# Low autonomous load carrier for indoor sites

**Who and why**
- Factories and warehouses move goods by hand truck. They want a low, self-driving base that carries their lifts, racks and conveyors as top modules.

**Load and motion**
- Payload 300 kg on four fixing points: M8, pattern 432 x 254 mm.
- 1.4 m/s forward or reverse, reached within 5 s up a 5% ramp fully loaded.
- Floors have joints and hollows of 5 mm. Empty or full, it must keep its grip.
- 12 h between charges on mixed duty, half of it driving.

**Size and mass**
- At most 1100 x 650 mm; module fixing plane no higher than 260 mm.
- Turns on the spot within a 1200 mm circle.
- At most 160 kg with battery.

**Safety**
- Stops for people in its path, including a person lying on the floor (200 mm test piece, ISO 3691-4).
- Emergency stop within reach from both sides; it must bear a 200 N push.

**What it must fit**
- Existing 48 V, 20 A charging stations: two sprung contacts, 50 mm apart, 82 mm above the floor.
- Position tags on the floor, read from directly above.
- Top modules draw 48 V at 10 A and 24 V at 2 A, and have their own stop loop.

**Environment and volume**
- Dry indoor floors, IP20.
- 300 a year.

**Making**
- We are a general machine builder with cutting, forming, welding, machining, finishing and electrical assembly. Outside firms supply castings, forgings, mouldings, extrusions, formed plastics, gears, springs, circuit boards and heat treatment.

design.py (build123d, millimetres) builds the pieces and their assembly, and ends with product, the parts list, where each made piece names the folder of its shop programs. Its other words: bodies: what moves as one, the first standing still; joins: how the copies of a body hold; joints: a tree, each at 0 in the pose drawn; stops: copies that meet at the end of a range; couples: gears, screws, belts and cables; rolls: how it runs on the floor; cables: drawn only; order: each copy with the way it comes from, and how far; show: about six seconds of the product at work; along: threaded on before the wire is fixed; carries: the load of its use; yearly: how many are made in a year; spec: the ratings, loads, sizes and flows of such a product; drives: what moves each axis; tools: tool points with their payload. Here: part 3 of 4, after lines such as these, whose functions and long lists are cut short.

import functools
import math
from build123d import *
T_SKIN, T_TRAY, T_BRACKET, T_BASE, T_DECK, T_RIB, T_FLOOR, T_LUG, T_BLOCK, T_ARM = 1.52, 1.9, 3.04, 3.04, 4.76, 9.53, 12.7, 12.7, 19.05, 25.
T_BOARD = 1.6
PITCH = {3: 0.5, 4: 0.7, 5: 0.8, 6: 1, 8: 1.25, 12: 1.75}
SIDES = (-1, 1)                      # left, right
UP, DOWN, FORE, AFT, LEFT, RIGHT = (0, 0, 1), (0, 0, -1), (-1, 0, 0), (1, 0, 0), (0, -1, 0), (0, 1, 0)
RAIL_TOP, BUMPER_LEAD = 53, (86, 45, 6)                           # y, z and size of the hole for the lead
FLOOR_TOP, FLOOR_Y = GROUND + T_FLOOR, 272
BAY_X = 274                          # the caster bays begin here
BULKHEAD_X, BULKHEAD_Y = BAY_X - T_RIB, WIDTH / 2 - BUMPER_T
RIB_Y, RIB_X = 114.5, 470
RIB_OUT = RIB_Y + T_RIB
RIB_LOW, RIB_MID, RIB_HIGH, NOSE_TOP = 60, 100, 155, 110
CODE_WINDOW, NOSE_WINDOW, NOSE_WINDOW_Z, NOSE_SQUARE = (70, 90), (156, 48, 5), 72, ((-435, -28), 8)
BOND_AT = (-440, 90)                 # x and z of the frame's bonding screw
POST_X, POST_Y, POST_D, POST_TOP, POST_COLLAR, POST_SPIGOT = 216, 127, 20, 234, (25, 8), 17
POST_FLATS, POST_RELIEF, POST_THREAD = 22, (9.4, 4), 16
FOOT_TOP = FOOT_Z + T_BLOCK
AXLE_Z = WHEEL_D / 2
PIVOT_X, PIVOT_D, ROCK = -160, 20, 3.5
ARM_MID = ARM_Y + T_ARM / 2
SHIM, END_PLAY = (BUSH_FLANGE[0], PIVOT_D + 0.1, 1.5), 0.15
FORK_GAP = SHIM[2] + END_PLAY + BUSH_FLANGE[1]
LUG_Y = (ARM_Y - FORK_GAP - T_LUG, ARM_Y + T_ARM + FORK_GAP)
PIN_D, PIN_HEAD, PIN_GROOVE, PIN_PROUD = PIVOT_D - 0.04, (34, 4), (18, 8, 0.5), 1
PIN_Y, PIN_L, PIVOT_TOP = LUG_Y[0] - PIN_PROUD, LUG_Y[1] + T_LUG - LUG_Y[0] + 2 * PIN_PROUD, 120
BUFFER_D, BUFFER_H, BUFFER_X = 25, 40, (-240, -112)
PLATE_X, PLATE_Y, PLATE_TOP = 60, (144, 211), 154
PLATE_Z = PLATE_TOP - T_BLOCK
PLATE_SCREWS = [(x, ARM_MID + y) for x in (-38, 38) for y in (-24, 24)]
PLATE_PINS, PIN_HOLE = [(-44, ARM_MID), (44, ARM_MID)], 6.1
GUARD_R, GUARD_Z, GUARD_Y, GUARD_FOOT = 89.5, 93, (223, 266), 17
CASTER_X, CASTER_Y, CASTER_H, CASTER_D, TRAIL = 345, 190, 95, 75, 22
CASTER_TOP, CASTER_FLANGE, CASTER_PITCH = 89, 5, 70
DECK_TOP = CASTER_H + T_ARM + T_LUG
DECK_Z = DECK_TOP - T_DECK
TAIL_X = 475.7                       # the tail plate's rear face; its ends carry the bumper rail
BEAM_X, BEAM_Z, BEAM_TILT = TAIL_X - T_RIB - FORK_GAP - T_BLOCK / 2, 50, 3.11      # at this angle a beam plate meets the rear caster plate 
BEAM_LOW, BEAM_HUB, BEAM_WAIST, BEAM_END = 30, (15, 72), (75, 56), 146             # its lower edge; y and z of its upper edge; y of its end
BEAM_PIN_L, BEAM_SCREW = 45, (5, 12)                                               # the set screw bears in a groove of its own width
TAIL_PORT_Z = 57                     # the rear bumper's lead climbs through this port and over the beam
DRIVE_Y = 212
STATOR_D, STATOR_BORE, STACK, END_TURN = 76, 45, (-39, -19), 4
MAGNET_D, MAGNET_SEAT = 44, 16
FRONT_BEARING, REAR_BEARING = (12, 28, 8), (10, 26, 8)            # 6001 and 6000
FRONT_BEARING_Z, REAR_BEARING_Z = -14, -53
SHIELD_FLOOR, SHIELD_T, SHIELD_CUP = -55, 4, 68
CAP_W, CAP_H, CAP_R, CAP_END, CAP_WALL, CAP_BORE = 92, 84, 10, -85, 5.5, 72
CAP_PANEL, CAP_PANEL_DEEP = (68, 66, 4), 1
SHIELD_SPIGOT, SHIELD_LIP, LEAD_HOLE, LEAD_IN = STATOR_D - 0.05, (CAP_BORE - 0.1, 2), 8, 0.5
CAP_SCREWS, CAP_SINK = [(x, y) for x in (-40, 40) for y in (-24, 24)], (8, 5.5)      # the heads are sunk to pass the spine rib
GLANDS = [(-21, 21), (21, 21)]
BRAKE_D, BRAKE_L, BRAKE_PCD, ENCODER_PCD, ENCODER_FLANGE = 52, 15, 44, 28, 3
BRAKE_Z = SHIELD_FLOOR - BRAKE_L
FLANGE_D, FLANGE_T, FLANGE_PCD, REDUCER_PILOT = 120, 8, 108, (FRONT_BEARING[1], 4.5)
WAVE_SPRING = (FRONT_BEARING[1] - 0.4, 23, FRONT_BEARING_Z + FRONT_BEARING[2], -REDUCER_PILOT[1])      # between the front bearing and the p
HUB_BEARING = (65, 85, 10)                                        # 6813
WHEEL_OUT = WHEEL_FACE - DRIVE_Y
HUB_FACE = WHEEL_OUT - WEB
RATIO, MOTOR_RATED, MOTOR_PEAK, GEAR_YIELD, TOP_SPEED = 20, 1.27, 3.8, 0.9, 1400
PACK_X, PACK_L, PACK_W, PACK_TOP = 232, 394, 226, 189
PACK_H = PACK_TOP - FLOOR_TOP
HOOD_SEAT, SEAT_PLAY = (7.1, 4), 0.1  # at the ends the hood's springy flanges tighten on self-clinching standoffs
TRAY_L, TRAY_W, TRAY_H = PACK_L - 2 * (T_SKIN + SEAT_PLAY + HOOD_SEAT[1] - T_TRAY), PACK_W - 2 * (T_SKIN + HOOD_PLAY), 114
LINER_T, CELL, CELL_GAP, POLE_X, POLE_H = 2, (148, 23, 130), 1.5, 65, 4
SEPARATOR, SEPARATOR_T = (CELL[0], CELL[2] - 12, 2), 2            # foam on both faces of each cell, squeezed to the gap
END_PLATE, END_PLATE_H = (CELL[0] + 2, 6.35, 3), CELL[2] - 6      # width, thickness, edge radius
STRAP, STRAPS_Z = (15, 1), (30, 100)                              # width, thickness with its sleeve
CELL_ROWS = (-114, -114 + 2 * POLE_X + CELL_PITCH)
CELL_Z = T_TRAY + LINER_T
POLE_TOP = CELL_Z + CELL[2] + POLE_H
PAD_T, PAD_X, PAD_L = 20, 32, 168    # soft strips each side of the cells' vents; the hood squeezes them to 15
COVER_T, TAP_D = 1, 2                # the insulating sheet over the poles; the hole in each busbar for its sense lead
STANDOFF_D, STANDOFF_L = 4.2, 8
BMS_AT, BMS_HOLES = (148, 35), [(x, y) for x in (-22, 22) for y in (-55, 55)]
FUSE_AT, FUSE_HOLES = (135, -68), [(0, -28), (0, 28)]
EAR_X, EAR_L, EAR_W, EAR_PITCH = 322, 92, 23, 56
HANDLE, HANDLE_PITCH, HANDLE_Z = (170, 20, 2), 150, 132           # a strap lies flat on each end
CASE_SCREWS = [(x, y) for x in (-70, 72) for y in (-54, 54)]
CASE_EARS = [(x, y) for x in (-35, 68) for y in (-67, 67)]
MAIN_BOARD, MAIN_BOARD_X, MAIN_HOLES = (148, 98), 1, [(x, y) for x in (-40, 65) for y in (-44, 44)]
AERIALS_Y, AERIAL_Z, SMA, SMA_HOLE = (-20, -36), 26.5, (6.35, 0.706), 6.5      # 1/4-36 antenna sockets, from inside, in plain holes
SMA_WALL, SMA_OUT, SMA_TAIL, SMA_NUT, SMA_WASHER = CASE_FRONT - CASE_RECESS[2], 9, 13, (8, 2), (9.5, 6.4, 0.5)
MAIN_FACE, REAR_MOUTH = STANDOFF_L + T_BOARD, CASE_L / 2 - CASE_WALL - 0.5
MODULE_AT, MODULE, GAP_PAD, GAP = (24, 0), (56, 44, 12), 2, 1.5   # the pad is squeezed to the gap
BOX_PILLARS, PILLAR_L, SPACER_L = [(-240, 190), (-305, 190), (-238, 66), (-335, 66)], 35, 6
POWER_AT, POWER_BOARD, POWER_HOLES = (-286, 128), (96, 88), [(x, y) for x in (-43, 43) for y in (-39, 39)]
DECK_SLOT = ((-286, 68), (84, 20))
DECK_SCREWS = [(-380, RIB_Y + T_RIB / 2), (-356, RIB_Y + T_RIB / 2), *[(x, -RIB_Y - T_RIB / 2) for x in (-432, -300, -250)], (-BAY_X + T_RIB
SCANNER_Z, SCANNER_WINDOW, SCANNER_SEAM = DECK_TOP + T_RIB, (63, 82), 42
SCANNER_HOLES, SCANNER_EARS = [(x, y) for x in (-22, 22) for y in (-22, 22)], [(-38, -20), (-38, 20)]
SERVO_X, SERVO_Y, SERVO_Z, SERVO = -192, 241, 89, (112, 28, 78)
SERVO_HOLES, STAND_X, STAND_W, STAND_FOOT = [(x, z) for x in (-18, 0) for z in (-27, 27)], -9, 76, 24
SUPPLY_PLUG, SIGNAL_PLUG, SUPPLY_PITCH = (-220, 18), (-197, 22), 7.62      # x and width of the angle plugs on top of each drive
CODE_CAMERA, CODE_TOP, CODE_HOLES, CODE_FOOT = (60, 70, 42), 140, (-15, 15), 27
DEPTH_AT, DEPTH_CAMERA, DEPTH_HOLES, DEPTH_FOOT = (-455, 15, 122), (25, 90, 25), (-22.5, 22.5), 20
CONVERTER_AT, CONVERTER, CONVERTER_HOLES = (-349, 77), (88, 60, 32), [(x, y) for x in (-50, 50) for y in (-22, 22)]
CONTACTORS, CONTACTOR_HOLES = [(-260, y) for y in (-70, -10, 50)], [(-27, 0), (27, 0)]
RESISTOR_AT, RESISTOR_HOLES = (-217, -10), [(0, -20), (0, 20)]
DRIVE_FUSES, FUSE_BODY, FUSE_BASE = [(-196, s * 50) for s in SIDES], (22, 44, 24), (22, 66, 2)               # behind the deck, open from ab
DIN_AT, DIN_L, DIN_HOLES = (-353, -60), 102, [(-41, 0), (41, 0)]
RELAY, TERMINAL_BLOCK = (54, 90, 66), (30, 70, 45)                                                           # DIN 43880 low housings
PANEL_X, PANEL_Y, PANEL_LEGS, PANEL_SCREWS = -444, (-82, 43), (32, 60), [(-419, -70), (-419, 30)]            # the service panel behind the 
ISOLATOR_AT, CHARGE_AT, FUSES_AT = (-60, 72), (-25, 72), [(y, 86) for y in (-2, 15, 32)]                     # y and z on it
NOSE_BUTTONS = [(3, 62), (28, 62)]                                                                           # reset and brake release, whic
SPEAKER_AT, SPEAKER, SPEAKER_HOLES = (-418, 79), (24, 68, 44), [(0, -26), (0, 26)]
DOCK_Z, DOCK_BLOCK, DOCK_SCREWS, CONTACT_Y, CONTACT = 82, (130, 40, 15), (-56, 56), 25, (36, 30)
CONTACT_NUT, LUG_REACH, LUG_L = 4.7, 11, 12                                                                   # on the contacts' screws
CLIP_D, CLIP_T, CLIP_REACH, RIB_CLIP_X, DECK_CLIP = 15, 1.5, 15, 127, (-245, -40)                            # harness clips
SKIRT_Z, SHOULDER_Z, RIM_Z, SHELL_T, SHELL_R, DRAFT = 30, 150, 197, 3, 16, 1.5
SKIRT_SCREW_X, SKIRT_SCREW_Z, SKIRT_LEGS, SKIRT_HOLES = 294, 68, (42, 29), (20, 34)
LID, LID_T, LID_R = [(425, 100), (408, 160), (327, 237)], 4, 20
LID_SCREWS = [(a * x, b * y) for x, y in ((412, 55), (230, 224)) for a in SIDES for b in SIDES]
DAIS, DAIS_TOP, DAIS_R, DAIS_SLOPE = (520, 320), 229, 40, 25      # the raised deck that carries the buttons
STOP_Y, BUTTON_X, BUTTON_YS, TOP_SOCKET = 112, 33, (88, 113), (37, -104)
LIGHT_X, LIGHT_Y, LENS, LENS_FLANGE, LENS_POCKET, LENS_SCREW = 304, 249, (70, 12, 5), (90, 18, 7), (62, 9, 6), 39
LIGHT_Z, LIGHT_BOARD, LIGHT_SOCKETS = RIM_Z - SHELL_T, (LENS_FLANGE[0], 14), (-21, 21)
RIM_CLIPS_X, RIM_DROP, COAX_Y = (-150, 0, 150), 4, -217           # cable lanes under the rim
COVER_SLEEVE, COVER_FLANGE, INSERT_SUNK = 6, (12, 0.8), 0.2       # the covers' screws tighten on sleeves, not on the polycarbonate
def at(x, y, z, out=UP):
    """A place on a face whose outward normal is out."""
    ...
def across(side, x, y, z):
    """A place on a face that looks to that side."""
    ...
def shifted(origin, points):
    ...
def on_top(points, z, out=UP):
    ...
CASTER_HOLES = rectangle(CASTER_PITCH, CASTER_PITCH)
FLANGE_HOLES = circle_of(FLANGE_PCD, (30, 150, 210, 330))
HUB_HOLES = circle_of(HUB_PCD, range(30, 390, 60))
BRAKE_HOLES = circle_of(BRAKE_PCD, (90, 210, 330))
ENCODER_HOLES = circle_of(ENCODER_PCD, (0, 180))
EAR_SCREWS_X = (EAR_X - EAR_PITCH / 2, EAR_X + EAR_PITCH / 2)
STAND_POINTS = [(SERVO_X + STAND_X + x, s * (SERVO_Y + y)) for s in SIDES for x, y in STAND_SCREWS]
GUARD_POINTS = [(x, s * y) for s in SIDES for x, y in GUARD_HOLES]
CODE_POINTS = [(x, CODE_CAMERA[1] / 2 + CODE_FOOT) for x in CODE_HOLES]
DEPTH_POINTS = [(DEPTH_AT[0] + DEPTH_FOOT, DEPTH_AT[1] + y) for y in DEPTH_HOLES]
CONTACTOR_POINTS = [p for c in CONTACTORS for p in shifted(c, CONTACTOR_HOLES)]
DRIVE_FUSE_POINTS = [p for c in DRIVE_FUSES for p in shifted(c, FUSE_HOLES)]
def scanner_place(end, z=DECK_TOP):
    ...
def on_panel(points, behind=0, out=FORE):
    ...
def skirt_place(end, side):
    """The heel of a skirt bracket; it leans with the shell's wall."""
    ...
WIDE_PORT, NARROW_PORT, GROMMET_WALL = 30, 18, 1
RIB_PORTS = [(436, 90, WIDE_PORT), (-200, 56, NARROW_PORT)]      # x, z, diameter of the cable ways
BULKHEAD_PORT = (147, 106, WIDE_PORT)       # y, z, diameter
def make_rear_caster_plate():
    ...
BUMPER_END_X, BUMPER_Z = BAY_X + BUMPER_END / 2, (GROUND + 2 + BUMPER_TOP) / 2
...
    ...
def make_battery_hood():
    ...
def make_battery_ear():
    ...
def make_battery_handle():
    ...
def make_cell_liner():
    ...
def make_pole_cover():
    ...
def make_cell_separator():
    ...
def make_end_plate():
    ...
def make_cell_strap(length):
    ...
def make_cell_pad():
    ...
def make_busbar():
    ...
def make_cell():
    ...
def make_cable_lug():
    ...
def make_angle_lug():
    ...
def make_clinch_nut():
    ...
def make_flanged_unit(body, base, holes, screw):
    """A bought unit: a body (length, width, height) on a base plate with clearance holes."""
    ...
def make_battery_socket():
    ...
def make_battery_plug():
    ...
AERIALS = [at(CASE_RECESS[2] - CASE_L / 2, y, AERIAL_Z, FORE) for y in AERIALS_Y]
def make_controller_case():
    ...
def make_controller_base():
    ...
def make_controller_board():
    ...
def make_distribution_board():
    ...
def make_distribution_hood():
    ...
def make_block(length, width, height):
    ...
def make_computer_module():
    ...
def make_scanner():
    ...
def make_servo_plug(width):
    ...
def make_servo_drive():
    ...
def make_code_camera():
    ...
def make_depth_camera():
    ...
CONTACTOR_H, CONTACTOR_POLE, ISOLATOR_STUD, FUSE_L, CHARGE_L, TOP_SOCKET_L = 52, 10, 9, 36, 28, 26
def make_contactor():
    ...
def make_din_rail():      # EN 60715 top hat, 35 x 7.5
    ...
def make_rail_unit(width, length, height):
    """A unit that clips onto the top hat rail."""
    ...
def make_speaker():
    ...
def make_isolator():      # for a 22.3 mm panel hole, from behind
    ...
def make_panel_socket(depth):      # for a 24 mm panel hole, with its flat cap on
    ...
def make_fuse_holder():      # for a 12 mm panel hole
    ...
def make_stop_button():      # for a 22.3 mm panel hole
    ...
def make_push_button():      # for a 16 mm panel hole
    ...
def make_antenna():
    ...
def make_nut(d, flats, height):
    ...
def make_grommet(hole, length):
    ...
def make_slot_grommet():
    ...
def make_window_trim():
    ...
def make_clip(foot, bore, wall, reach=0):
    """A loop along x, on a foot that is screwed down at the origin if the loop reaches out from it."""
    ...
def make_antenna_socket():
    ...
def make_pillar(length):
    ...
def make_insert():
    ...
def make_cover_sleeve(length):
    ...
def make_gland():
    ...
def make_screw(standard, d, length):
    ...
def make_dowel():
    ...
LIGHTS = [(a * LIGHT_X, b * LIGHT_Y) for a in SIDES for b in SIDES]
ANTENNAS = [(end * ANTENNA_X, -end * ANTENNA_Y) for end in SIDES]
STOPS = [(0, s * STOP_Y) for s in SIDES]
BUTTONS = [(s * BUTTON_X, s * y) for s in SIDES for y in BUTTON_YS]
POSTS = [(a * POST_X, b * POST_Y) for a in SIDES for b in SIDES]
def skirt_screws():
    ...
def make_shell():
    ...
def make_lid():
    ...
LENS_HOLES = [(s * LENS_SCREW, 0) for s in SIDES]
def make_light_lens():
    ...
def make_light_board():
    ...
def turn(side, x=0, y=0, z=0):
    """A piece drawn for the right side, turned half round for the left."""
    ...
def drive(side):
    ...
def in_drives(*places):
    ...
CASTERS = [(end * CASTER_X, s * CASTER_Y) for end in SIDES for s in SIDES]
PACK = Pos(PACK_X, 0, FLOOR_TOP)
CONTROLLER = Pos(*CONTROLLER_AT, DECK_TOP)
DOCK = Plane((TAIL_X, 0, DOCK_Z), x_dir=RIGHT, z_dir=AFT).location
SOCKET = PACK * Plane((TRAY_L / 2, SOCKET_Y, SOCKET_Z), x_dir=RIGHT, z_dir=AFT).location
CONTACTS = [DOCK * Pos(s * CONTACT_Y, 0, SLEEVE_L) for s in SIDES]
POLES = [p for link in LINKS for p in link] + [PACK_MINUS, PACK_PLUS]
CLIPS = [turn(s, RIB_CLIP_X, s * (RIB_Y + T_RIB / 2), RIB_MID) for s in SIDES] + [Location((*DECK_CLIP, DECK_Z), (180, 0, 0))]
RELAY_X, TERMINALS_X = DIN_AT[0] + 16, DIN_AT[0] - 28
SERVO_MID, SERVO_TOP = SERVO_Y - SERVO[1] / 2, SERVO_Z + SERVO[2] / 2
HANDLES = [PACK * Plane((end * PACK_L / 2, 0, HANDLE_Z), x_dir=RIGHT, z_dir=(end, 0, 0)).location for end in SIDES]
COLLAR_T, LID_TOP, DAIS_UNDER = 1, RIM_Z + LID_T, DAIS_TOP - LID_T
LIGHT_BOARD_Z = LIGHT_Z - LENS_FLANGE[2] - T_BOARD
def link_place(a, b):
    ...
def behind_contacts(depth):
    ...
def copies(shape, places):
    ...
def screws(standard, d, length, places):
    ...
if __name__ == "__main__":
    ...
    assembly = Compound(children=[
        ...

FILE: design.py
        *copies(make_rear_caster_plate(), [Location((0, 0, DECK_TOP - T_LUG / 2), (180 * (s < 0), 0, 0)) for s in SIDES]),  # Rear caster plate
        *copies(make_bumper_rail(), [turn(end) for end in SIDES]),  # Bumper rail
        *copies(make_bumper(), [turn(end) for end in SIDES]),  # Bumper
        *copies(make_bumper_end(), BUMPER_ENDS := [Plane((a * BUMPER_END_X, b * BULKHEAD_Y, BUMPER_Z), x_dir=AFT, z_dir=(0, b, 0)).location for a in SIDES for b in SIDES]),  # Bumper end
        *screws("ISO10642", 4, 16, [place * Pos(0, 0, 12) for place in BUMPER_ENDS]),  # Bumper end screw
        *copies(make_skirt_bracket(), [skirt_place(a, b) for a in SIDES for b in SIDES]),  # Skirt bracket

        *screws("ISO4762", 4, 10, [skirt_place(a, b) * at(x, T_DECK, 0, RIGHT) for a in SIDES for b in SIDES for x in SKIRT_HOLES]),  # Bracket screw
        *copies(make_grommet(WIDE_PORT, T_RIB), [across(s, RIB_PORTS[0][0], RIB_OUT, RIB_PORTS[0][1]) for s in SIDES] + [at(BAY_X, s * BULKHEAD_PORT[0], BULKHEAD_PORT[1], AFT) for s in SIDES]
                + [at(TAIL_X - T_RIB, BUMPER_LEAD[0], TAIL_PORT_Z, FORE)]),  # Wide grommet
        *copies(make_grommet(NARROW_PORT, T_RIB), [across(s, RIB_PORTS[1][0], RIB_OUT, RIB_PORTS[1][1]) for s in SIDES]),  # Narrow grommet
        at(T_RIB - RIB_X, -BUMPER_LEAD[0], BUMPER_LEAD[1], AFT) * make_grommet(BUMPER_LEAD[2], T_RIB),  # Small grommet-1
        Plane((-RIB_X, 0, NOSE_WINDOW_Z), x_dir=UP, z_dir=FORE).location * make_window_trim(),  # Window trim-1
        across(-1, BOND_AT[0], RIB_OUT, BOND_AT[1]) * make_screw("ISO7380", 4, 8),  # Bonding screw-1
        *copies(make_clip(10, CLIP_D, CLIP_T, CLIP_REACH), CLIPS),  # Harness clip
        *screws("ISO7380", 4, 6, [place * Pos(0, 0, CLIP_T) for place in CLIPS]),  # Clip screw
        *copies(make_post(), on_top(POSTS, FOOT_TOP)),  # Post
        *copies(make_buffer(), [Pos(x, s * ARM_MID, FLOOR_TOP) for s in SIDES for x in BUFFER_X]),  # Rubber buffer
        *copies(make_wheel_guard(), [Pos(0, s * sum(GUARD_Y) / 2, FLOOR_TOP) for s in SIDES]),  # Wheel guard
        *screws("ISO7380", 4, 10, on_top(GUARD_POINTS, FLOOR_TOP + T_SKIN)),  # Guard screw

        *copies(make_rocker_arm(), [Pos(0, s * ARM_MID, 0) for s in SIDES]),  # Rocker arm
        *copies(make_drive_plate(), [turn(s, z=PLATE_Z) for s in SIDES]),  # Drive plate
        *copies(make_front_caster_plate(), on_top(CASTERS[:2], CASTER_H)),  # Front caster plate
        *copies(make_pivot_bush(), [at(PIVOT_X, s * (ARM_MID + k * (LUG_Y[1] - ARM_MID)), AXLE_Z, (0, -s * k, 0)) for s in SIDES for k in SIDES]
                + [at(BEAM_X + k * (T_BLOCK / 2 + FORK_GAP), 0, BEAM_Z, (-k, 0, 0)) for k in SIDES]),  # Pivot bush
        *copies(make_ring(*SHIM[:2], 0, SHIM[2]), [at(PIVOT_X, s * (ARM_MID + k * T_ARM / 2), AXLE_Z, (0, s * k, 0)) for s in SIDES for k in SIDES]
                + [Pos(BEAM_X, 0, 0) * mouth for mouth in BEAM_MOUTHS]),  # Pivot shim
        *copies(make_pivot_pin(), [across(s, PIVOT_X, PIN_Y, AXLE_Z) for s in SIDES]),  # Pivot pin
        *screws("ISO4026", 8, 20, [Pos(PIVOT_X, s * ARM_MID, AXLE_Z + PIN_GROOVE[0] / 2 + 20) for s in SIDES]),  # Pin set screw
        *copies(make_dowel(), [Pos(x, s * y, PLATE_Z - POCKET_DEEP - 9.5) for s in SIDES for x, y in PLATE_PINS]),  # Drive dowel
        *screws("ISO10642", 6, 30, [Pos(x, s * y, PLATE_TOP) for s in SIDES for x, y in PLATE_SCREWS]),  # Drive screw

        *copies(make_motor_housing(), in_drives()),  # Motor housing
        *copies(make_stator(), in_drives()),  # Motor stator
        *copies(make_motor_shaft(), in_drives()),  # Motor shaft
        *copies(make_ring(MAGNET_D, MAGNET_SEAT, *STACK), in_drives()),  # Motor rotor
        *copies(make_bearing(FRONT_BEARING, "inner"), in_drives(Pos(0, 0, FRONT_BEARING_Z))),  # Front bearing inner
        *copies(make_bearing(FRONT_BEARING, "outer"), in_drives(Pos(0, 0, FRONT_BEARING_Z))),  # Front bearing outer
        *copies(make_bearing(REAR_BEARING, "inner"), in_drives(Pos(0, 0, REAR_BEARING_Z))),  # Rear bearing inner
        *copies(make_bearing(REAR_BEARING, "outer"), in_drives(Pos(0, 0, REAR_BEARING_Z))),  # Rear bearing outer
        *copies(make_ring(*WAVE_SPRING), in_drives()),  # Wave spring
        *copies(make_end_shield(), in_drives()),  # End shield
        *copies(make_ring(LEAD_HOLE - 0.1, LEAD_HOLE - 1.1, SHIELD_FLOOR, SHIELD_FRONT), [drive(s) * Pos(GLANDS[s > 0]) for s in SIDES]),  # Lead bush
        *copies(make_brake(), in_drives()),  # Brake
        *copies(make_brake_disc(), in_drives()),  # Brake disc
        *screws("ISO4762", 3, 22, in_drives(*on_top(BRAKE_HOLES, BRAKE_Z, DOWN))),  # Brake screw
        *copies(make_encoder_magnet(), in_drives()),  # Encoder magnet
        *copies(make_encoder(), in_drives()),  # Encoder
        *screws("ISO4762", 3, 8, in_drives(*on_top(ENCODER_HOLES, BRAKE_Z - ENCODER_FLANGE, DOWN))),  # Encoder screw
        *copies(make_motor_cap(), in_drives()),  # Motor cap
        *screws("ISO4762", 4, 25, in_drives(*on_top(CAP_SCREWS, CAP_END + CAP_SINK[1], DOWN))),  # Cap screw
        *copies(make_gland(), in_drives(*on_top(GLANDS, CAP_END + CAP_PANEL_DEEP, DOWN))),  # Cable gland
        *copies(make_reducer_case(), in_drives()),  # Reducer case
        *copies(make_reducer_sun(), in_drives()),  # Reducer sun
        *copies(make_reducer_planets(), in_drives()),  # Reducer planets
        *copies(make_ring(HUB_BEARING[0] + 7, HUB_BEARING[0], 0, HUB_BEARING[2]), in_drives(*[Pos(0, 0, z) for z in HUB_BEARINGS_Z])),  # Hub bearing inner
        *copies(make_ring(HUB_BEARING[1], HUB_BEARING[0] + 7.2, 0, HUB_BEARING[2]), in_drives(*[Pos(0, 0, z) for z in HUB_BEARINGS_Z])),  # Hub bearing outer
        *copies(make_ring(HUB_BEARING[1], HUB_BEARING[0] + 3.4, FLANGE_T + 1, HUB_BEARINGS_Z[0] - 0.5), in_drives()),  # Hub seal
        *copies(make_reducer_hub(), in_drives()),  # Reducer hub
        *screws("ISO4762", 6, 20, in_drives(*on_top(FLANGE_HOLES, FLANGE_T))),  # Reducer screw
        *copies(make_wheel_rim(), in_drives()),  # Wheel rim
        *copies(make_tyre(), in_drives()),  # Tyre
        *screws("ISO10642", 6, 20, in_drives(*on_top(HUB_HOLES, WHEEL_OUT))),  # Wheel screw

        *copies(make_caster_flange(), on_top(CASTERS, 0)),  # Caster flange
        *copies(make_caster_fork(), on_top(CASTERS, 0)),  # Caster fork
        *copies(make_caster_wheels(), [at(x + TRAIL, y, CASTER_D / 2, RIGHT) for x, y in CASTERS]),  # Caster wheels
        Pos(BEAM_X, 0, 0) * make_rear_beam(),  # Rear beam-1
        *copies(make_caster_riser(), [Pos(0, s * (BEAM_END + T_BLOCK / 2), 0) for s in SIDES]),  # Caster riser
        *copies(make_beam_plate(), [Location((x, y, CASTER_H + T_LUG / 2), (180 * (y < 0), 0, 0)) for x, y in CASTERS[2:]]),  # Beam plate
        at(BEAM_X, 0, BEAM_Z, AFT) * make_beam_pin(),  # Beam pin-1
        Pos(BEAM_X, 0, BEAM_Z + PIN_GROOVE[0] / 2 + BEAM_SCREW[1]) * make_screw("ISO4026", *BEAM_SCREW),  # Beam set screw-1
        *screws("ISO4762", 8, 14, on_top([p for c in CASTERS[:2] for p in shifted(c, CASTER_HOLES)], CASTER_H - CASTER_FLANGE, DOWN)),  # Front caster screw
        *screws("ISO4762", 8, 16, on_top([p for c in CASTERS[2:] for p in shifted(c, CASTER_HOLES)], CASTER_H - CASTER_FLANGE, DOWN)),  # Rear caster screw

        PACK * make_battery_tray(),  # Battery tray-1
        *copies(make_ring(STANDOFF_D, 3, 0, STANDOFF_L), [PACK * p for p in on_top(PACK_STANDOFFS, 0)]),  # Tray standoff
        *copies(make_clinch_nut(), [PACK * p * Rot(180, 0, 0) for p in socket_screws(TRAY_L / 2 - T_TRAY)]),  # Tray nut
        *copies(make_ring(HOOD_SEAT[0], 4, 0, HOOD_SEAT[1]), [PACK * p for p in pack_screws(TRAY_L / 2 - T_TRAY)]),  # Hood standoff
        PACK * Pos(sum(CELL_ROWS) / 2, 0, T_TRAY) * make_cell_liner(),  # Cell liner-1
        *copies(make_cell(), [PACK * Pos(*pole(row, k, 0), CELL_Z) for row, k in CELLS]),  # Cell
        *copies(make_cell_separator(), [PACK * Plane((*pole(row, k, 0), CELL_Z + CELL[2] / 2), x_dir=AFT, z_dir=RIGHT).offset(-SEPARATOR_T / 2).location for row, k in SEPARATORS]),  # Cell separator
        *copies(make_end_plate(), [PACK * Pos(x, y + s * (length - END_PLATE[1]) / 2, CELL_Z) for (x, y), length in zip(ROWS_AT, ROW_L) for s in SIDES]),  # End plate
        *copies(make_cell_strap(ROW_L[0]), [PACK * Pos(*ROWS_AT[0], CELL_Z + z) for z in STRAPS_Z]),  # Long strap
        *copies(make_cell_strap(ROW_L[1]), [PACK * Pos(*ROWS_AT[1], CELL_Z + z) for z in STRAPS_Z]),  # Short strap
        *copies(make_busbar(), [link_place(*link) for link in LINKS]),  # Busbar
        *copies(make_cable_lug(), [PACK * Pos(*p, POLE_TOP) for p in (PACK_MINUS, PACK_PLUS)]),  # Cable lug
        *screws("ISO7380", 5, 8, [PACK * p for p in on_top(POLES, POLE_TOP + T_TRAY)]),  # Pole screw
        PACK * Pos(*BMS_AT, STANDOFF_L) * make_flanged_unit((54, 96, 18), (54, 120, 2), BMS_HOLES, 3),  # Battery manager-1
        PACK * Pos(*FUSE_AT, STANDOFF_L) * make_flanged_unit(FUSE_BODY, FUSE_BASE, FUSE_HOLES, 3),  # Main fuse-1
        *screws("ISO4762", 3, 8, [PACK * p for p in on_top(PACK_STANDOFFS, STANDOFF_L + 2)]),  # Manager screw
        SOCKET * make_battery_socket(),  # Battery socket-1
        *screws("ISO7380", 4, 8, [PACK * p for p in socket_screws(TRAY_L / 2 + 3)]),  # Socket screw
        *copies(make_cell_pad(), [PACK * Pos(x + s * PAD_X, 0, PACK_H - T_SKIN - COVER_T - PAD_T) for x in CELL_ROWS for s in SIDES]),  # Cell pad
        PACK * Pos(0, 0, PACK_H - T_SKIN - COVER_T) * make_pole_cover(),  # Pole cover-1
        PACK * make_battery_hood(),  # Battery hood-1
        *copies(make_battery_ear(), [turn(s, EAR_X, s * PACK_W / 2, RIB_HIGH) for s in SIDES]),  # Battery ear
        *copies(make_clinch_nut(), [PACK * p * Rot(180, 0, 0) for p in handle_screws(PACK_L / 2 - T_SKIN)]),  # Handle nut
        *copies(make_battery_handle(), HANDLES),  # Battery handle
        *screws("ISO7380", 4, 6, [PACK * p for p in handle_screws(PACK_L / 2 + HANDLE[2])]),  # Handle screw
        *screws("ISO7380", 4, 6, [PACK * p for p in pack_screws(PACK_L / 2)]),  # Hood screw
        *screws("ISO4762", 4, 8, [Pos(x, s * (RIB_Y + T_RIB / 2), RIB_HIGH + T_SKIN) for s in SIDES for x in EAR_SCREWS_X]),  # Ear screw
        SOCKET * make_battery_plug(),  # Battery plug-1

        DOCK * make_dock_block(),  # Dock block-1
        *copies(make_dock_contact(), CONTACTS),  # Dock contact
        *screws("ISO10642", 5, 30, [place * Pos(0, 0, T_DECK) for place in CONTACTS]),  # Contact screw
        *copies(make_contact_sleeve(), [DOCK * Pos(s * CONTACT_Y, 0, 0) for s in SIDES]),  # Contact sleeve
        *copies(make_angle_lug(), behind_contacts(0)),  # Contact lug
        *copies(make_ring(10, 5.3, 0, 1), behind_contacts(T_TRAY)),  # Contact washer
        *copies(make_ring(10, 5.3, 0, 0.5), behind_contacts(T_TRAY + 1)),  # Contact spring washer
        *copies(make_nut(5, 8, CONTACT_NUT), behind_contacts(T_TRAY + 1.5)),  # Contact nut
        *screws("ISO4762", 5, 16, [DOCK * Pos(y, 0, DOCK_BLOCK[2] - 6) for y in DOCK_SCREWS]),  # Dock screw

        *copies(make_servo_stand(), [turn(s, SERVO_X + STAND_X, s * SERVO_Y, FLOOR_TOP) for s in SIDES]),  # Servo stand
        *copies(make_servo_drive(), [Pos(SERVO_X, s * SERVO_MID, SERVO_Z) for s in SIDES]),  # Servo drive
        *copies(make_servo_plug(SUPPLY_PLUG[1]), [Pos(SUPPLY_PLUG[0], s * SERVO_MID, SERVO_TOP) for s in SIDES]),  # Servo plug
        *copies(make_servo_plug(SIGNAL_PLUG[1]), [Pos(SIGNAL_PLUG[0], s * SERVO_MID, SERVO_TOP) for s in SIDES]),  # Signal plug
        *screws("ISO10642", 3, 8, [across(s, SERVO_X + x, SERVO_Y + T_BRACKET, SERVO_Z + z) for s in SIDES for x, z in SERVO_HOLES]),  # Servo screw
        Pos(0, CODE_CAMERA[1] / 2, FLOOR_TOP) * make_code_camera_stand(),  # Code camera stand-1
        Pos(0, 0, CODE_TOP) * make_code_camera(),  # Code camera-1
        *screws("ISO7380", 4, 10, [across(1, x, CODE_CAMERA[1] / 2 + T_BRACKET, CODE_TOP - CODE_CAMERA[2] / 2) for x in CODE_HOLES]),  # Code camera screw
        *screws("ISO7380", 5, 10, on_top(STAND_POINTS + CODE_POINTS, FLOOR_TOP + T_BRACKET)),  # Stand screw
        Pos(*DEPTH_AT[:2], NOSE_TOP) * make_depth_camera_stand(),  # Depth camera stand-1
        Pos(*DEPTH_AT) * make_depth_camera(),  # Depth camera-1
        *screws("ISO7380", 3, 6, [at(DEPTH_AT[0] + T_SKIN, DEPTH_AT[1] + y, DEPTH_AT[2], AFT) for y in DEPTH_HOLES]),  # Depth camera screw
        *screws("ISO7380", 4, 6, on_top(DEPTH_POINTS, NOSE_TOP + T_SKIN)),  # Depth stand screw

        Pos(*CONVERTER_AT, FLOOR_TOP) * make_flanged_unit(CONVERTER, (110, CONVERTER[1], 3), CONVERTER_HOLES, 4),  # Converter-1
        *copies(make_contactor(), on_top(CONTACTORS, FLOOR_TOP)),  # Contactor
        Pos(*RESISTOR_AT, FLOOR_TOP) * make_flanged_unit((16, 28, 16), (16, 50, 2), RESISTOR_HOLES, 3),  # Precharge resistor-1
        *screws("ISO7380", 3, 8, on_top(shifted(RESISTOR_AT, RESISTOR_HOLES), FLOOR_TOP + 2)),  # Resistor screw
        *copies(make_flanged_unit(FUSE_BODY, FUSE_BASE, FUSE_HOLES, 3), on_top(DRIVE_FUSES, FLOOR_TOP)),  # Drive fuse
        *screws("ISO7380", 3, 8, on_top(DRIVE_FUSE_POINTS, FLOOR_TOP + FUSE_BASE[2])),  # Drive fuse screw
        Location() * make_service_panel(),  # Service panel-1
        Plane((PANEL_X + T_BRACKET, *ISOLATOR_AT), x_dir=UP, z_dir=FORE).location * make_isolator(),  # Isolator-1
        *copies(make_nut(22, 27, 5), on_panel([ISOLATOR_AT])),  # Isolator nut
        *copies(make_panel_socket(CHARGE_L), on_panel([CHARGE_AT])),  # Charging socket
        *copies(make_nut(24, 27, 3), on_panel([CHARGE_AT], T_BRACKET, AFT) + on_top([TOP_SOCKET], DAIS_UNDER, DOWN)),  # Socket nut
        *copies(make_fuse_holder(), on_panel(FUSES_AT)),  # Fuse holder
        *copies(make_nut(12, 14, 3), on_panel(FUSES_AT, T_BRACKET, AFT)),  # Fuse holder nut
        *screws("ISO7380", 4, 8, on_top(PANEL_SCREWS, NOSE_TOP)),  # Panel screw
        Pos(*SPEAKER_AT, NOSE_TOP - T_DECK) * make_speaker(),  # Speaker-1
        *screws("ISO7380", 4, 10, on_top(shifted(SPEAKER_AT, SPEAKER_HOLES), NOSE_TOP)),  # Speaker screw
        Pos(*DIN_AT, FLOOR_TOP) * make_din_rail(),  # Top hat rail-1
        *screws("ISO4762", 4, 10, on_top(shifted(CONVERTER_AT, CONVERTER_HOLES), FLOOR_TOP + 3)
                + on_top(CONTACTOR_POINTS, FLOOR_TOP + 4) + on_top(shifted(DIN_AT, DIN_HOLES), FLOOR_TOP + 1)),  # Floor screw
        Pos(RELAY_X, DIN_AT[1], FLOOR_TOP) * make_rail_unit(*RELAY),  # Safety relay-1
        Pos(TERMINALS_X, DIN_AT[1], FLOOR_TOP) * make_rail_unit(*TERMINAL_BLOCK),  # Terminal block-1

        Pos(0, 0, DECK_Z) * make_front_deck(),  # Front deck-1
        *screws("ISO10642", 4, 12, on_top(DECK_SCREWS, DECK_TOP)),  # Deck screw
        Pos(*DECK_SLOT[0], DECK_TOP) * make_slot_grommet(),  # Slot grommet-1
        CONTROLLER * make_controller_base(),  # Controller base-1
        *copies(make_ring(STANDOFF_D, 3, 0, STANDOFF_L), [CONTROLLER * p for p in on_top(MAIN_HOLES, 0)]),  # Board standoff
        CONTROLLER * Pos(0, 0, STANDOFF_L) * make_controller_board(),  # Controller board-1
        CONTROLLER * Pos(*MODULE_AT, MAIN_FACE) * make_computer_module(),  # Computer module-1
        CONTROLLER * Pos(*MODULE_AT, MAIN_FACE + MODULE[2]) * make_block(MODULE[0] - 16, MODULE[1] - 12, GAP_PAD),  # Thermal pad-1
        CONTROLLER * make_controller_case(),  # Controller case-1
        *copies(make_antenna_socket(), [CONTROLLER * p for p in AERIALS]),  # Antenna socket
        *copies(make_ring(*SMA_WASHER[:2], 0, SMA_WASHER[2]), [CONTROLLER * p for p in AERIALS]),  # Antenna socket washer
        *copies(make_nut(SMA[0], *SMA_NUT), [CONTROLLER * p * Pos(0, 0, SMA_WASHER[2]) for p in AERIALS]),  # Antenna socket nut
        *screws("ISO10642", 3, 8, [CONTROLLER * p for p in on_top(CASE_SCREWS, 0, DOWN)]),  # Case screw
        *screws("ISO4762", 4, 8, [CONTROLLER * p for p in on_top(CASE_EARS, T_BASE)]),  # Controller screw
        *copies(make_pillar(SPACER_L), on_top(shifted(POWER_AT, POWER_HOLES), DECK_TOP)),  # Board spacer
        Pos(*POWER_AT, DECK_TOP + SPACER_L) * make_distribution_board(),  # Distribution board-1
        *screws("ISO7380", 3, 6, [CONTROLLER * p for p in on_top(MAIN_HOLES, MAIN_FACE)] + on_top(shifted(POWER_AT, POWER_HOLES), DECK_TOP + SPACER_L + T_BOARD)),  # Board screw
        *copies(make_pillar(PILLAR_L), on_top(BOX_PILLARS, DECK_TOP)),  # Hood pillar
        Pos(0, 0, DECK_TOP) * make_distribution_hood(),  # Distribution hood-1
        *screws("ISO7380", 3, 6, on_top(BOX_PILLARS, DECK_TOP + PILLAR_L + T_SKIN)),  # Pillar screw
        *copies(make_scanner_foot(), [scanner_place(end) for end in SIDES]),  # Scanner foot
        *copies(make_scanner(), [scanner_place(end, SCANNER_Z) for end in SIDES]),  # Laser scanner
        *screws("ISO10642", 3, 16, [scanner_place(end) * p for end in SIDES for p in on_top(SCANNER_HOLES, 0, DOWN)]),  # Scanner screw
        *screws("ISO4762", 4, 16, [scanner_place(end) * p for end in SIDES for p in on_top(SCANNER_EARS, T_RIB)]),  # Scanner foot screw

        Location() * make_shell(),  # Shell-1
        *copies(make_insert(), on_top(LID_SCREWS, LIGHT_Z)),  # Lid insert
        *copies(make_light_lens(), on_top(LIGHTS, LIGHT_Z)),  # Light lens
        *copies(make_light_board(), [turn(y, x, y, LIGHT_BOARD_Z) for x, y in LIGHTS]),  # Light board
        *screws("ISO7380", 3, 8, on_top([p for c in LIGHTS for p in shifted(c, LENS_HOLES)], LIGHT_BOARD_Z, DOWN)),  # Light screw
        *copies(make_antenna(), on_top(ANTENNAS, RIM_Z)),  # Antenna
        *copies(make_nut(10, 13, 2.5), on_top(ANTENNAS, LIGHT_Z, DOWN)),  # Antenna nut
        *copies(make_clip(12, 2 * (RIM_DROP - CLIP_T), 1.2), [Location((x, y, LIGHT_Z), (180, 0, 0)) for y in (-LIGHT_Y, COAX_Y, LIGHT_Y) for x in RIM_CLIPS_X]),  # Rim clip
        *copies(make_cover_sleeve(SHELL_T), skirt_screws()),  # Skirt sleeve

        *screws("ISO7380", 4, 8, [place * Pos(0, 0, COVER_FLANGE[1]) for place in skirt_screws()]),  # Skirt screw
        Location() * make_lid(),  # Lid-1
        *copies(make_ring(44, 22.3, 0, COLLAR_T), on_top(STOPS, DAIS_TOP)),  # Stop collar
        *copies(make_stop_button(), on_top(STOPS, DAIS_TOP + COLLAR_T)),  # Stop button
        *copies(make_nut(22, 27, 5), on_top(STOPS, DAIS_UNDER, DOWN)),  # Stop nut
        *copies(make_push_button(), on_top(BUTTONS, DAIS_TOP) + on_panel(NOSE_BUTTONS)),  # Push button
        *copies(make_nut(16, 19, 3), on_top(BUTTONS, DAIS_UNDER, DOWN) + on_panel(NOSE_BUTTONS, T_BRACKET, AFT)),  # Button nut
        Pos(*TOP_SOCKET, DAIS_TOP) * make_panel_socket(TOP_SOCKET_L),  # Module socket-1
        *copies(make_cover_sleeve(LID_T + INSERT_SUNK), on_top(LID_SCREWS, LID_TOP)),  # Lid sleeve
        *screws("ISO7380", 4, 10, on_top(LID_SCREWS, LID_TOP + COVER_FLANGE[1])),  # Lid screw
    ])


# ---------------------------------------------------------------- product data
def some(name, *numbers):
    return [f"{name}-{k}" for k in numbers]


def each(name, count):
    return some(name, *range(1, count + 1))


def half(side, **counts):
    """The copies of one side (1 left, 2 right), from how many each side has; _ stands for a space."""
    return [f"{name.replace('_', ' ')}-{(side - 1) * count + k + 1}" for name, count in counts.items() for k in range(count)]


def put(names, way=UP, travel=200, **more):
    return {"put": [names] if isinstance(names, str) else names, "from": way, "travel": travel, **more}


def first(*names):
    return {"put": list(names)}


def made(material, finish, *names, **more):
    return {name: {"folder": name.lower().replace(" ", "_"), "material": material, "finish": finish, **more} for name in names}


def standard(**pieces):
    return {name.replace("_", " "): {"bought": size} for name, size in pieces.items()}


def unit(name, finish, grams, material="steel", threads=()):
    return {"bought": name, "finish": finish, "grams": grams, "material": material, **({"threads": list(threads)} if threads else {})}


def thread(d, start, end, male=False, pitch=None):
    return {"male": male, "d": d, "pitch": pitch or PITCH[d], "from": start, "to": end}


FRAME_GREY, BLACK, BLACK_PLASTIC = "#47484b paint", "#252527 paint", "#1d1d1f plastic"
REDUCER = "planetary hub reducer 20:1, 70 N m, 5 kN radial, greased for life"
MOTOR = "frameless servo motor 76 x 20, 48 V 400 W, 1.27 N m, 3.8 N m peak, 4000 rpm at most"
BRAKE = "spring-applied holding brake 24 V 6 W, 1.5 N m, with emergency stop function"
ENCODER = "magnetic sine and cosine safety encoder 5 V, SIL 2, 4096 counts, immune to stray fields, with centring spigot"
CONNECTOR = "keyed, latching battery connector, panel socket with angle plug, 2 + 4 poles, 60 V 100 A"
DRIVER = ("servo drive 48 V, 12 A, 36 A peak, 24 V logic supply, CAN, safe torque off, ramp stop input, encoder output, brake output and brake release input, "
          "with keyed plugs: 2 poles 41 A for 4 mm2 at 7.62 pitch, and 2 x 6 poles at 3.5 pitch")
CASTER = "twin-wheel swivel castor 75 mm, 200 kg"
FRAME_PIECES = ("Floor plate", "Spine rib", "Front bulkhead", "Rear bulkhead", "Nose plate", "Nose top", "Tail plate", "Pivot lug", "Rocker stop", "Post gusset", "Side channel", "Sill",
                "Rear caster plate", "Bumper rail", "Bulkhead tab", "Beam wall")
NAMED_SIDES = ((1, "left", -1), (2, "right", 1))

PIECES = {
    **made("mild steel S235", FRAME_GREY, *FRAME_PIECES, "Front deck", "Servo stand", "Code camera stand", "Scanner foot", "Service panel"),
    **made("mild steel S235", FRAME_GREY, "Post foot", threads=[thread(12, (0, 0, T_BLOCK), (0, 0, 0))]),
    **made("structural steel S355", "#55565a paint", "Rocker arm", "Drive plate", "Front caster plate", "Rear beam", "Caster riser", "Beam plate"),
    **made("mild steel S235", "zinc steel", "Skirt bracket"),
    **made("steel C45", "chrome", "Post", threads=[thread(12, (0, 0, -POST_RELIEF[1]), (0, 0, -POST_SPIGOT), True)]),
    **made("alloy steel 42CrMo4", "steel", "Pivot pin", "Beam pin", "Motor shaft"),
    **made("aluminium 6061-T6", "#38393b anodised", "Motor housing", "End shield"),
    **made("aluminium 6061-T6", "#252527 anodised", "Motor cap", "Wheel rim"),
    **made("aluminium 6061-T6", "aluminium", "Bumper end", "End plate"),
    **made("aluminium 6061-T6", "#2f62e6 anodised", "Controller case"),
    **made("aluminium 5052-H32", "#38393b anodised", "Controller base"),
    **made("aluminium 5052-H32", "#1a2254 paint", "Distribution hood"),
    **made("TPU", "#303032 plastic", "Tyre"),
    **made("steel DC01", BLACK, "Battery tray", "Battery hood", "Battery ear", "Depth camera stand", "Wheel guard"),
    **made("PC V0", "white plastic", "Cell liner", "Pole cover"),
    **made("foam", "#303030 plastic", "Cell pad", "Cell separator"),
    **made("copper", "tin", "Busbar"),
    **made("acetal (POM)", BLACK_PLASTIC, "Dock block"),
    **made("brass C260", "nickel", "Dock contact"),
    **made("brass C360", "nickel", "Contact sleeve"),
    **made("PC", "clear", "Shell", "Lid"),
    **made("acrylic", "#55dcf5 plastic", "Light lens"),
    **made("FR4", "green", "Controller board", "Distribution board", "Light board"),
    "Motor stator": unit(MOTOR, "copper", 430),
    "Motor rotor": unit(MOTOR, "steel", 170),
    "Brake": unit(BRAKE, "blackened steel", 190, threads=[thread(3, (x, y, BRAKE_Z), (x, y, BRAKE_Z + 6)) for x, y in ENCODER_HOLES]),
    "Brake disc": unit(BRAKE, "steel", 25),
    "Encoder": unit(ENCODER, BLACK_PLASTIC, 10, "PBT-GF30"),
    "Encoder magnet": unit(ENCODER, "steel", 4),
    "Reducer case": unit(REDUCER, "blackened steel", 950),
    "Reducer sun": unit(REDUCER, "steel", 55),
    "Reducer planets": unit(REDUCER, "steel", 160),
    "Hub bearing inner": unit(REDUCER, "steel", 55),
    "Hub bearing outer": unit(REDUCER, "steel", 75),
    "Hub seal": unit(REDUCER, "black rubber", 15, "rubber NBR"),
    "Reducer hub": unit(REDUCER, "blackened steel", 1020, threads=[thread(6, (x, y, HUB_FACE), (x, y, HUB_FACE - 11.5)) for x, y in HUB_HOLES]),
    "Caster flange": unit(CASTER, "blackened steel", 480),
    "Caster fork": unit(CASTER, "blackened steel", 400),
    "Caster wheels": unit(CASTER, "#28282a plastic", 520, "TPU"),
    "Pivot bush": unit("flanged plain bush ISO 3547, 20 x 23 x 11.5, steel-backed with a self-lubricating PTFE lining", "tin", 11),
    "Pivot shim": unit("hardened shim washer 20 x 30, 1.5 thick as drawn, from a set in steps of 0.1", "steel", 4.6),
    "Window trim": unit("self-adhesive edge trim for a window 156 x 48", "black rubber", 6, "rubber EPDM"),
    "Rubber buffer": unit("polyurethane rubber buffer 25 x 40 with M6 stud, 90 Shore A", "black rubber", 35, "TPU", [thread(6, (0, 0, 0), (0, 0, -9), True)]),
    "Wide grommet": unit("push-in cable grommet for a 30 mm hole", "black rubber", 1.5, "rubber EPDM"),
    "Narrow grommet": unit("push-in cable grommet for an 18 mm hole", "black rubber", 1, "rubber EPDM"),
    "Small grommet": unit("push-in cable grommet for a 6 mm hole", "black rubber", 0.3, "rubber EPDM"),
    "Slot grommet": unit("push-in cable grommet for a slot 84 x 20", "black rubber", 2, "rubber EPDM"),
    "Harness clip": unit("P-clip 15 mm for an M4 screw", BLACK_PLASTIC, 1.3, "PA6"),
    "Rim clip": unit("self-adhesive cable clip 5 mm", "white plastic", 0.5, "PA6"),
    "Wave spring": unit("bearing preload wave spring for a 28 mm bore, free height 3, 60 N at 1.5", "steel", 1, "spring steel"),      # its waves are left off
    "Contact lug": unit("tubular cable lug 4 mm2, M5, angled 90 deg", "tin", 5, "copper"),
    "Lead bush": unit("insulating cable bush 8 x 10", "white plastic", 0.2, "PA6"),
    "Bumper": unit("self-adhesive safety contact edge 28 x 14, 24 V, 8k2 end resistor", "#232325 plastic", 300, "rubber EPDM"),
    "Cell": unit("rechargeable prismatic lithium iron phosphate cell 3.2 V 40 Ah", "#3a6fb5 plastic", 1050, "aluminium",
                 [thread(5, (s * POLE_X, 0, CELL[2] + POLE_H), (s * POLE_X, 0, CELL[2] + POLE_H - 8)) for s in SIDES]),
    "Cable lug": unit("tubular cable lug 10 mm2, M5", "tin", 6, "copper"),
    "Long strap": unit("endless steel strap 15 mm in an insulating sleeve, for a stack of 8 cells", BLACK_PLASTIC, 55),
    "Short strap": unit("endless steel strap 15 mm in an insulating sleeve, for a stack of 7 cells", BLACK_PLASTIC, 51),
    "Battery handle": unit("pull-out strap handle 170 x 20 with a steel core, lies flat, 40 kg", BLACK_PLASTIC, 28),
    "Battery manager": unit("battery management board 15S 48 V 100 A, with 16 cell taps, balancing, protection, precharge, shunt, thermistor, switch input, wake on charge and CAN", "aluminium", 210, "aluminium"),
    "Main fuse": unit("fuse holder with 58 V 80 A fuse", BLACK_PLASTIC, 45, "PA6"),
    "Drive fuse": unit("fuse holder with 58 V 25 A slow fuse", BLACK_PLASTIC, 45, "PA6"),
    "Battery socket": unit(CONNECTOR, BLACK_PLASTIC, 45, "PA6"),
    "Battery plug": unit(CONNECTOR, "#d2691e plastic", 55, "PA6"),
    "Servo drive": unit(DRIVER, "#2c2b2e paint", 380, "aluminium",
                        [thread(3, (x, s * SERVO[1] / 2, z), (x, s * (SERVO[1] / 2 - 7), z)) for s in SIDES for x, z in SERVO_HOLES]),
    "Servo plug": unit(DRIVER, BLACK_PLASTIC, 10, "PA6"),
    "Signal plug": unit(DRIVER, BLACK_PLASTIC, 9, "PA6"),
    "Code camera": unit("floor code reading camera 24 V 4 W, with ring light", "#2c2c2e plastic", 220, "PC-ABS",
                        [thread(4, (x, CODE_CAMERA[1] / 2, -CODE_CAMERA[2] / 2), (x, CODE_CAMERA[1] / 2 - 8, -CODE_CAMERA[2] / 2)) for x in CODE_HOLES]),
    "Depth camera": unit("stereo depth camera 90 x 25 x 25, 24 V 3 W, Ethernet", "aluminium", 75, "aluminium", [thread(3, (0, y, 0), (-6, y, 0)) for y in DEPTH_HOLES]),
    "Laser scanner": unit("safety laser scanner 270 deg, 24 V 5 W, protective fields to 3 m, eight field sets on three input pairs, two OSSD outputs, Ethernet", BLACK_PLASTIC, 280, "aluminium",
                          [thread(3, (x, y, 0), (x, y, 7)) for x, y in SCANNER_HOLES]),
    "Converter": unit("DC/DC converter 48 V to 24 V, 150 W, fused input", "aluminium", 380, "aluminium"),
    "Contactor": unit("DC contactor 60 V 100 A, coil 24 V 3 W, with auxiliary contact", BLACK_PLASTIC, 190, "PA6"),
    "Precharge resistor": unit("aluminium-clad wirewound resistor 22 ohm 25 W", "aluminium", 16, "aluminium"),
    "Isolator": unit("battery isolator switch 60 V 100 A, with removable key", "#d8283a plastic", 80, "PA6", [thread(22, (0, 0, 0), (0, 0, 12), True, 1)]),
    "Isolator nut": unit("panel nut M22 x 1", BLACK_PLASTIC, 3, "PA6", [thread(22, (0, 0, 0), (0, 0, 5), pitch=1)]),
    "Charging socket": unit("finger-safe charging socket, 2 poles, 60 V 30 A, with cap", BLACK_PLASTIC, 25, "PA6", [thread(24, (0, 0, 0), (0, 0, -12), True, 1)]),
    "Module socket": unit("panel socket, 2 poles 60 V 10 A and 34 poles 2 A, with a flat cap that bridges the stop loop", "#4a4c48 plastic", 25, "PA6", [thread(24, (0, 0, 0), (0, 0, -12), True, 1)]),
    "Socket nut": unit("panel nut M24 x 1", "nickel", 4, "brass", [thread(24, (0, 0, 0), (0, 0, 3), pitch=1)]),
    "Fuse holder": unit("panel fuse holder 30 A with two 6.3 mm tabs, with a 6.3 x 32 fuse for 125 V DC", BLACK_PLASTIC, 10, "PA6", [thread(12, (0, 0, 0), (0, 0, -12), True, 1)]),
    "Fuse holder nut": unit("panel nut M12 x 1", "nickel", 1.4, "brass", [thread(12, (0, 0, 0), (0, 0, 3), pitch=1)]),
    "Speaker": unit("boxed speaker 8 ohm 5 W, with two brass M4 inserts", BLACK_PLASTIC, 110, "ABS", [thread(4, (x, y, 0), (x, y, -7)) for x, y in SPEAKER_HOLES]),
    "Top hat rail": unit("top hat rail EN 60715, 35 x 7.5", "zinc steel", 30),
    "Safety relay": unit("configurable two-channel safety relay 24 V 5 W in a DIN 43880 housing, with speed and ramp monitor for two encoders, stop, two OSSD and two 8k2 edge inputs, "
                         "field select outputs, delayed outputs, automatic and manual reset, clips on the rail", "#d8b41c plastic", 290, "PA6"),
    "Terminal block": unit("distribution terminal block 2 poles 100 A, with three branch and four signal terminals, clips on the rail", "#77787a plastic", 90, "PA6"),
    "Computer module": unit("computer module 5 V 8 W with motion processor, gyroscope, three Ethernet ports, Wi-Fi on two U.FL sockets, speaker output and heat spreader", "aluminium", 45, "aluminium"),
    "Thermal pad": unit("self-adhesive thermal gap pad 2 mm, 3 W/mK", "#8aa0b4 plastic", 7, "silicone"),
    "Board spacer": unit("hexagon spacer M3 x 6, male and female", "brass", 1, "brass", [thread(3, (0, 0, 0), (0, 0, -4.5), True), thread(3, (0, 0, SPACER_L), (0, 0, SPACER_L - 5.5))]),
    "Hood pillar": unit("hexagon spacer M3 x 35, male and female", "brass", 7, "brass", [thread(3, (0, 0, 0), (0, 0, -4.5), True), thread(3, (0, 0, PILLAR_L), (0, 0, PILLAR_L - 5.5))]),
    "Lid insert": unit("flanged heat-set insert M4 for plastics, knurled", "brass", 2, "brass", [thread(4, (0, 0, SHELL_T - INSERT_SUNK), (0, 0, -2))]),
    "Skirt sleeve": unit("flanged spacer sleeve for M4, 6 x 3, flange 12", "stainless steel", 1, "stainless steel"),
    "Lid sleeve": unit("flanged spacer sleeve for M4, 6 x 4.2, flange 12", "stainless steel", 1.1, "stainless steel"),
    "Antenna": unit("dual-band Wi-Fi puck antenna, M10 x 0.75 stud", "#c9cacc plastic", 15, "ABS", [thread(10, (0, 0, 0), (0, 0, -12), True, 0.75)]),
    "Antenna socket": unit("rear-mounted SMA bulkhead socket 1/4-36 with a 150 mm U.FL pigtail", "brass", 3, "brass", [thread(SMA[0], (0, 0, SMA_OUT), (0, 0, -SMA_WALL), True, SMA[1])]),
    "Antenna socket washer": unit("toothed lock washer 1/4 inch", "brass", 0.2, "phosphor bronze"),      # its teeth are left off
    "Antenna socket nut": unit("panel nut 1/4-36", "brass", 0.4, "brass", [thread(SMA[0], (0, 0, 0), (0, 0, SMA_NUT[1]), pitch=SMA[1])]),
    "Antenna nut": unit("panel nut M10 x 0.75", "nickel", 1.4, "brass", [thread(10, (0, 0, 0), (0, 0, 2.5), pitch=0.75)]),
    "Stop collar": unit("emergency stop legend ring 44 mm", "#f0cf3a plastic", 2, "PC"),
    "Stop button": unit("emergency stop switch 22 mm, two NC contacts, 24 V 3 A, with plug", "#d8283a plastic", 40, "PA6", [thread(22, (0, 0, 0), (0, 0, -14), True, 1)]),
    "Stop nut": unit("panel nut M22 x 1", BLACK_PLASTIC, 3, "PA6", [thread(22, (0, 0, 0), (0, 0, 5), pitch=1)]),
    "Push button": unit("push button switch 16 mm, 24 V 2 A", "stainless steel", 15, "stainless steel", [thread(16, (0, 0, 0), (0, 0, -12), True, 1)]),
    "Button nut": unit("panel nut M16 x 1", "nickel", 3, "brass", [thread(16, (0, 0, 0), (0, 0, 3), pitch=1)]),
    **standard(Front_bearing_inner="BEARING 6001", Front_bearing_outer="BEARING 6001", Rear_bearing_inner="BEARING 6000", Rear_bearing_outer="BEARING 6000",
               Cable_gland="GLAND M12", Drive_dowel="ISO2338 6x30", Tray_standoff="STANDOFF M3x8", Board_standoff="STANDOFF M3x8", Tray_nut="CLINCH M4", Hood_standoff="STANDOFF M4x4",
               Contact_nut="ISO4032 M5", Contact_washer="ISO7089 M5", Contact_spring_washer="DIN137 M5", Clip_screw="ISO7380 M4x6", Handle_nut="CLINCH M4", Handle_screw="ISO7380 M4x6",
               Guard_screw="ISO7380 M4x10", Panel_screw="ISO7380 M4x8", Resistor_screw="ISO7380 M3x8", Drive_fuse_screw="ISO7380 M3x8", Bonding_screw="ISO7380 M4x8",
               Bumper_end_screw="ISO10642 M4x16", Bracket_screw="ISO4762 M4x10", Pin_set_screw="ISO4026 M8x20", Drive_screw="ISO10642 M6x30", Brake_screw="ISO4762 M3x22",
               Encoder_screw="ISO4762 M3x8", Cap_screw="ISO4762 M4x25", Reducer_screw="ISO4762 M6x20", Wheel_screw="ISO10642 M6x20", Front_caster_screw="ISO4762 M8x14",
               Rear_caster_screw="ISO4762 M8x16 thread lock", Beam_set_screw="ISO4026 M5x12 thread lock",
               Pole_screw="ISO7380 M5x8", Manager_screw="ISO4762 M3x8", Socket_screw="ISO7380 M4x8", Hood_screw="ISO7380 M4x6",
               Ear_screw="ISO4762 M4x8", Contact_screw="ISO10642 M5x30", Dock_screw="ISO4762 M5x16", Servo_screw="ISO10642 M3x8", Code_camera_screw="ISO7380 M4x10",
               Stand_screw="ISO7380 M5x10", Depth_camera_screw="ISO7380 M3x6", Depth_stand_screw="ISO7380 M4x6", Floor_screw="ISO4762 M4x10", Deck_screw="ISO10642 M4x12",
               Case_screw="ISO10642 M3x8", Controller_screw="ISO4762 M4x8", Board_screw="ISO7380 M3x6", Pillar_screw="ISO7380 M3x6", Scanner_screw="ISO10642 M3x16",
               Scanner_foot_screw="ISO4762 M4x16", Light_screw="ISO7380 M3x8", Speaker_screw="ISO7380 M4x10", Skirt_screw="ISO7380 M4x8", Lid_screw="ISO7380 M4x10"),
}

BODIES, JOINTS, STOPS_AT, COUPLES, DRIVES, ROLLING = {"frame": ["Floor plate-1"]}, [], [], [], [], []
for k, name, s in NAMED_SIDES:
    BODIES[f"{name} rocker"] = half(k, Rocker_arm=1, Drive_plate=1, Front_caster_plate=1, Pivot_pin=1, Pivot_shim=2, Pin_set_screw=1, Drive_dowel=2, Drive_screw=4, Motor_housing=1, Motor_stator=1,
                                    Front_bearing_outer=1, Rear_bearing_outer=1, Wave_spring=1, End_shield=1, Lead_bush=1, Brake=1, Brake_screw=3, Encoder=1, Encoder_screw=2, Motor_cap=1, Cap_screw=4,
                                    Cable_gland=2, Reducer_case=1, Hub_bearing_inner=2, Reducer_screw=4, Caster_flange=1, Front_caster_screw=4)
    BODIES[f"{name} rotor"] = half(k, Motor_shaft=1, Motor_rotor=1, Front_bearing_inner=1, Rear_bearing_inner=1, Brake_disc=1, Encoder_magnet=1, Reducer_sun=1)
    BODIES[f"{name} wheel"] = half(k, Reducer_hub=1, Reducer_planets=1, Hub_bearing_outer=2, Hub_seal=1, Wheel_rim=1, Tyre=1, Wheel_screw=6)
    axle = {"type": "hinge", "on": f"{name} rocker", "at": [0, s * DRIVE_Y, AXLE_Z], "axis": RIGHT}
    JOINTS += [{"name": f"{name} rocker", "type": "hinge", "on": "frame", "moves": f"{name} rocker", "at": [PIVOT_X, s * ARM_MID, AXLE_Z], "axis": RIGHT, "range": [-ROCK, ROCK],
                "holds_by": "load"},      # the floor under its wheel and its caster sets it and holds it
               {"name": f"{name} wheel", "moves": f"{name} wheel", **axle}, {"name": f"{name} rotor", "moves": f"{name} rotor", **axle}]
    STOPS_AT += [{"joint": f"{name} rocker", "at": angle, "between": [f"Rocker arm-{k}", stop]} for angle, stop in ((-ROCK, half(k, Rubber_buffer=2)[0]), (ROCK, f"Rocker stop-{k}"))]
    COUPLES.append({"follows": f"{name} rotor", "drive": f"{name} wheel", "ratio": RATIO, "between": [f"Reducer sun-{k}", f"Reducer planets-{k}"], "unit": True})
    DRIVES.append({"joint": f"{name} wheel", "by": [f"Motor stator-{k}", f"Motor rotor-{k}"], "rated": math.floor(MOTOR_RATED * RATIO * GEAR_YIELD),
                   "peak": math.floor(MOTOR_PEAK * RATIO * GEAR_YIELD), "speed": round(math.degrees(TOP_SPEED / AXLE_Z)), "brake": True})
    ROLLING.append([f"{name} wheel", f"Tyre-{k}"])
BODIES["rear beam"] = ["Rear beam-1", *each("Caster riser", 2), *each("Beam plate", 2), "Beam pin-1", "Beam set screw-1", *some("Pivot shim", 5, 6), *some("Caster flange", 3, 4),
                       *each("Rear caster screw", 8)]
JOINTS.append({"name": "rear beam", "type": "hinge", "on": "frame", "moves": "rear beam", "at": [BEAM_X, 0, BEAM_Z], "axis": AFT, "range": [-BEAM_TILT, BEAM_TILT],
               "holds_by": "load"})      # the floor under its two casters sets it and holds it
STOPS_AT += [{"joint": "rear beam", "at": s * BEAM_TILT, "between": [f"Beam plate-{k}", f"Rear caster plate-{k}"]} for k, _, s in NAMED_SIDES]
for k, ((x, y), name, carrier) in enumerate(zip(CASTERS, ("front left", "front right", "rear left", "rear right"), ("left rocker", "right rocker", "rear beam", "rear beam")), 1):
    BODIES[f"{name} fork"], BODIES[f"{name} caster"] = [f"Caster fork-{k}"], [f"Caster wheels-{k}"]
    JOINTS += [{"name": f"{name} swivel", "type": "hinge", "on": carrier, "moves": f"{name} fork", "at": [x, y, CASTER_H - 13], "axis": UP},
               {"name": f"{name} caster", "type": "hinge", "on": f"{name} fork", "moves": f"{name} caster", "at": [x + TRAIL, y, CASTER_D / 2], "axis": RIGHT}]
    ROLLING.append([f"{name} caster", f"Caster wheels-{k}"])


SWIVELS = [joint["name"] for joint in JOINTS if joint["name"].endswith("swivel")]


def joined(how, these, those):
    """Joins each of these to the one of those in its turn; few of those are shared out evenly."""
    return [[a, those[k * len(those) // len(these)], how] for k, a in enumerate(these)]


def cell_stack(row):
    """The pieces of one row of the battery, from end plate to end plate."""
    layers = [(k, f"Cell-{n}") for n, (r, k) in enumerate(CELLS, 1) if r == row] + [(k, f"Cell separator-{n}") for n, (r, k) in enumerate(SEPARATORS, 1) if r == row]
    left, right = half(row + 1, End_plate=2)
    return [left, *[name for _, name in sorted(layers)], right]


FLOOR, RIBS, STACKS, STRAPS = ["Floor plate-1"], each("Spine rib", 2), [cell_stack(0), cell_stack(1)], [each("Long strap", 2), each("Short strap", 2)]
# MIG fillet welds on frame, rockers and rear beam, spot welds on the battery's ears. Posts, set screws and screws into metal go in with medium thread locker;
# those of shell, lid and lights go in dry, since it cracks polycarbonate and acrylic
JOINS = [
    *joined("weld", RIBS + each("Front bulkhead", 2) + each("Rear bulkhead", 2) + each("Pivot lug", 4) + each("Post gusset", 2) + each("Side channel", 2) + each("Sill", 2)
            + each("Rocker stop", 2) + each("Bumper rail", 2) + ["Nose plate-1", "Beam wall-1"], FLOOR),
    *[join for name in ("Front bulkhead", "Rear bulkhead", "Rear caster plate") for join in joined("weld", each(name, 2), RIBS)],
    *[[name, rib, "weld"] for name in ("Nose plate-1", "Nose top-1", "Beam wall-1", "Tail plate-1") for rib in RIBS], ["Bumper rail-2", "Tail plate-1", "weld"],
    *joined("weld", each("Post foot", 4), RIBS * 2), *joined("weld", each("Post foot", 4), each("Post gusset", 2) + each("Side channel", 2)),
    *joined("weld", each("Rear caster plate", 2), each("Rear bulkhead", 2)), *joined("weld", each("Side channel", 2), each("Rear bulkhead", 2)),
    *joined("weld", each("Front bulkhead", 2) + each("Rear bulkhead", 2), each("Bumper rail", 2)),
    *joined("weld", each("Drive plate", 2), each("Rocker arm", 2)), *joined("weld", each("Front caster plate", 2), each("Rocker arm", 2)),
    *joined("weld", each("Caster riser", 2), ["Rear beam-1"]), *joined("weld", each("Beam plate", 2), each("Caster riser", 2)),
    *joined("weld", each("Battery ear", 2), ["Battery hood-1"]), ["Bulkhead tab-1", "Rear bulkhead-1", "weld"],
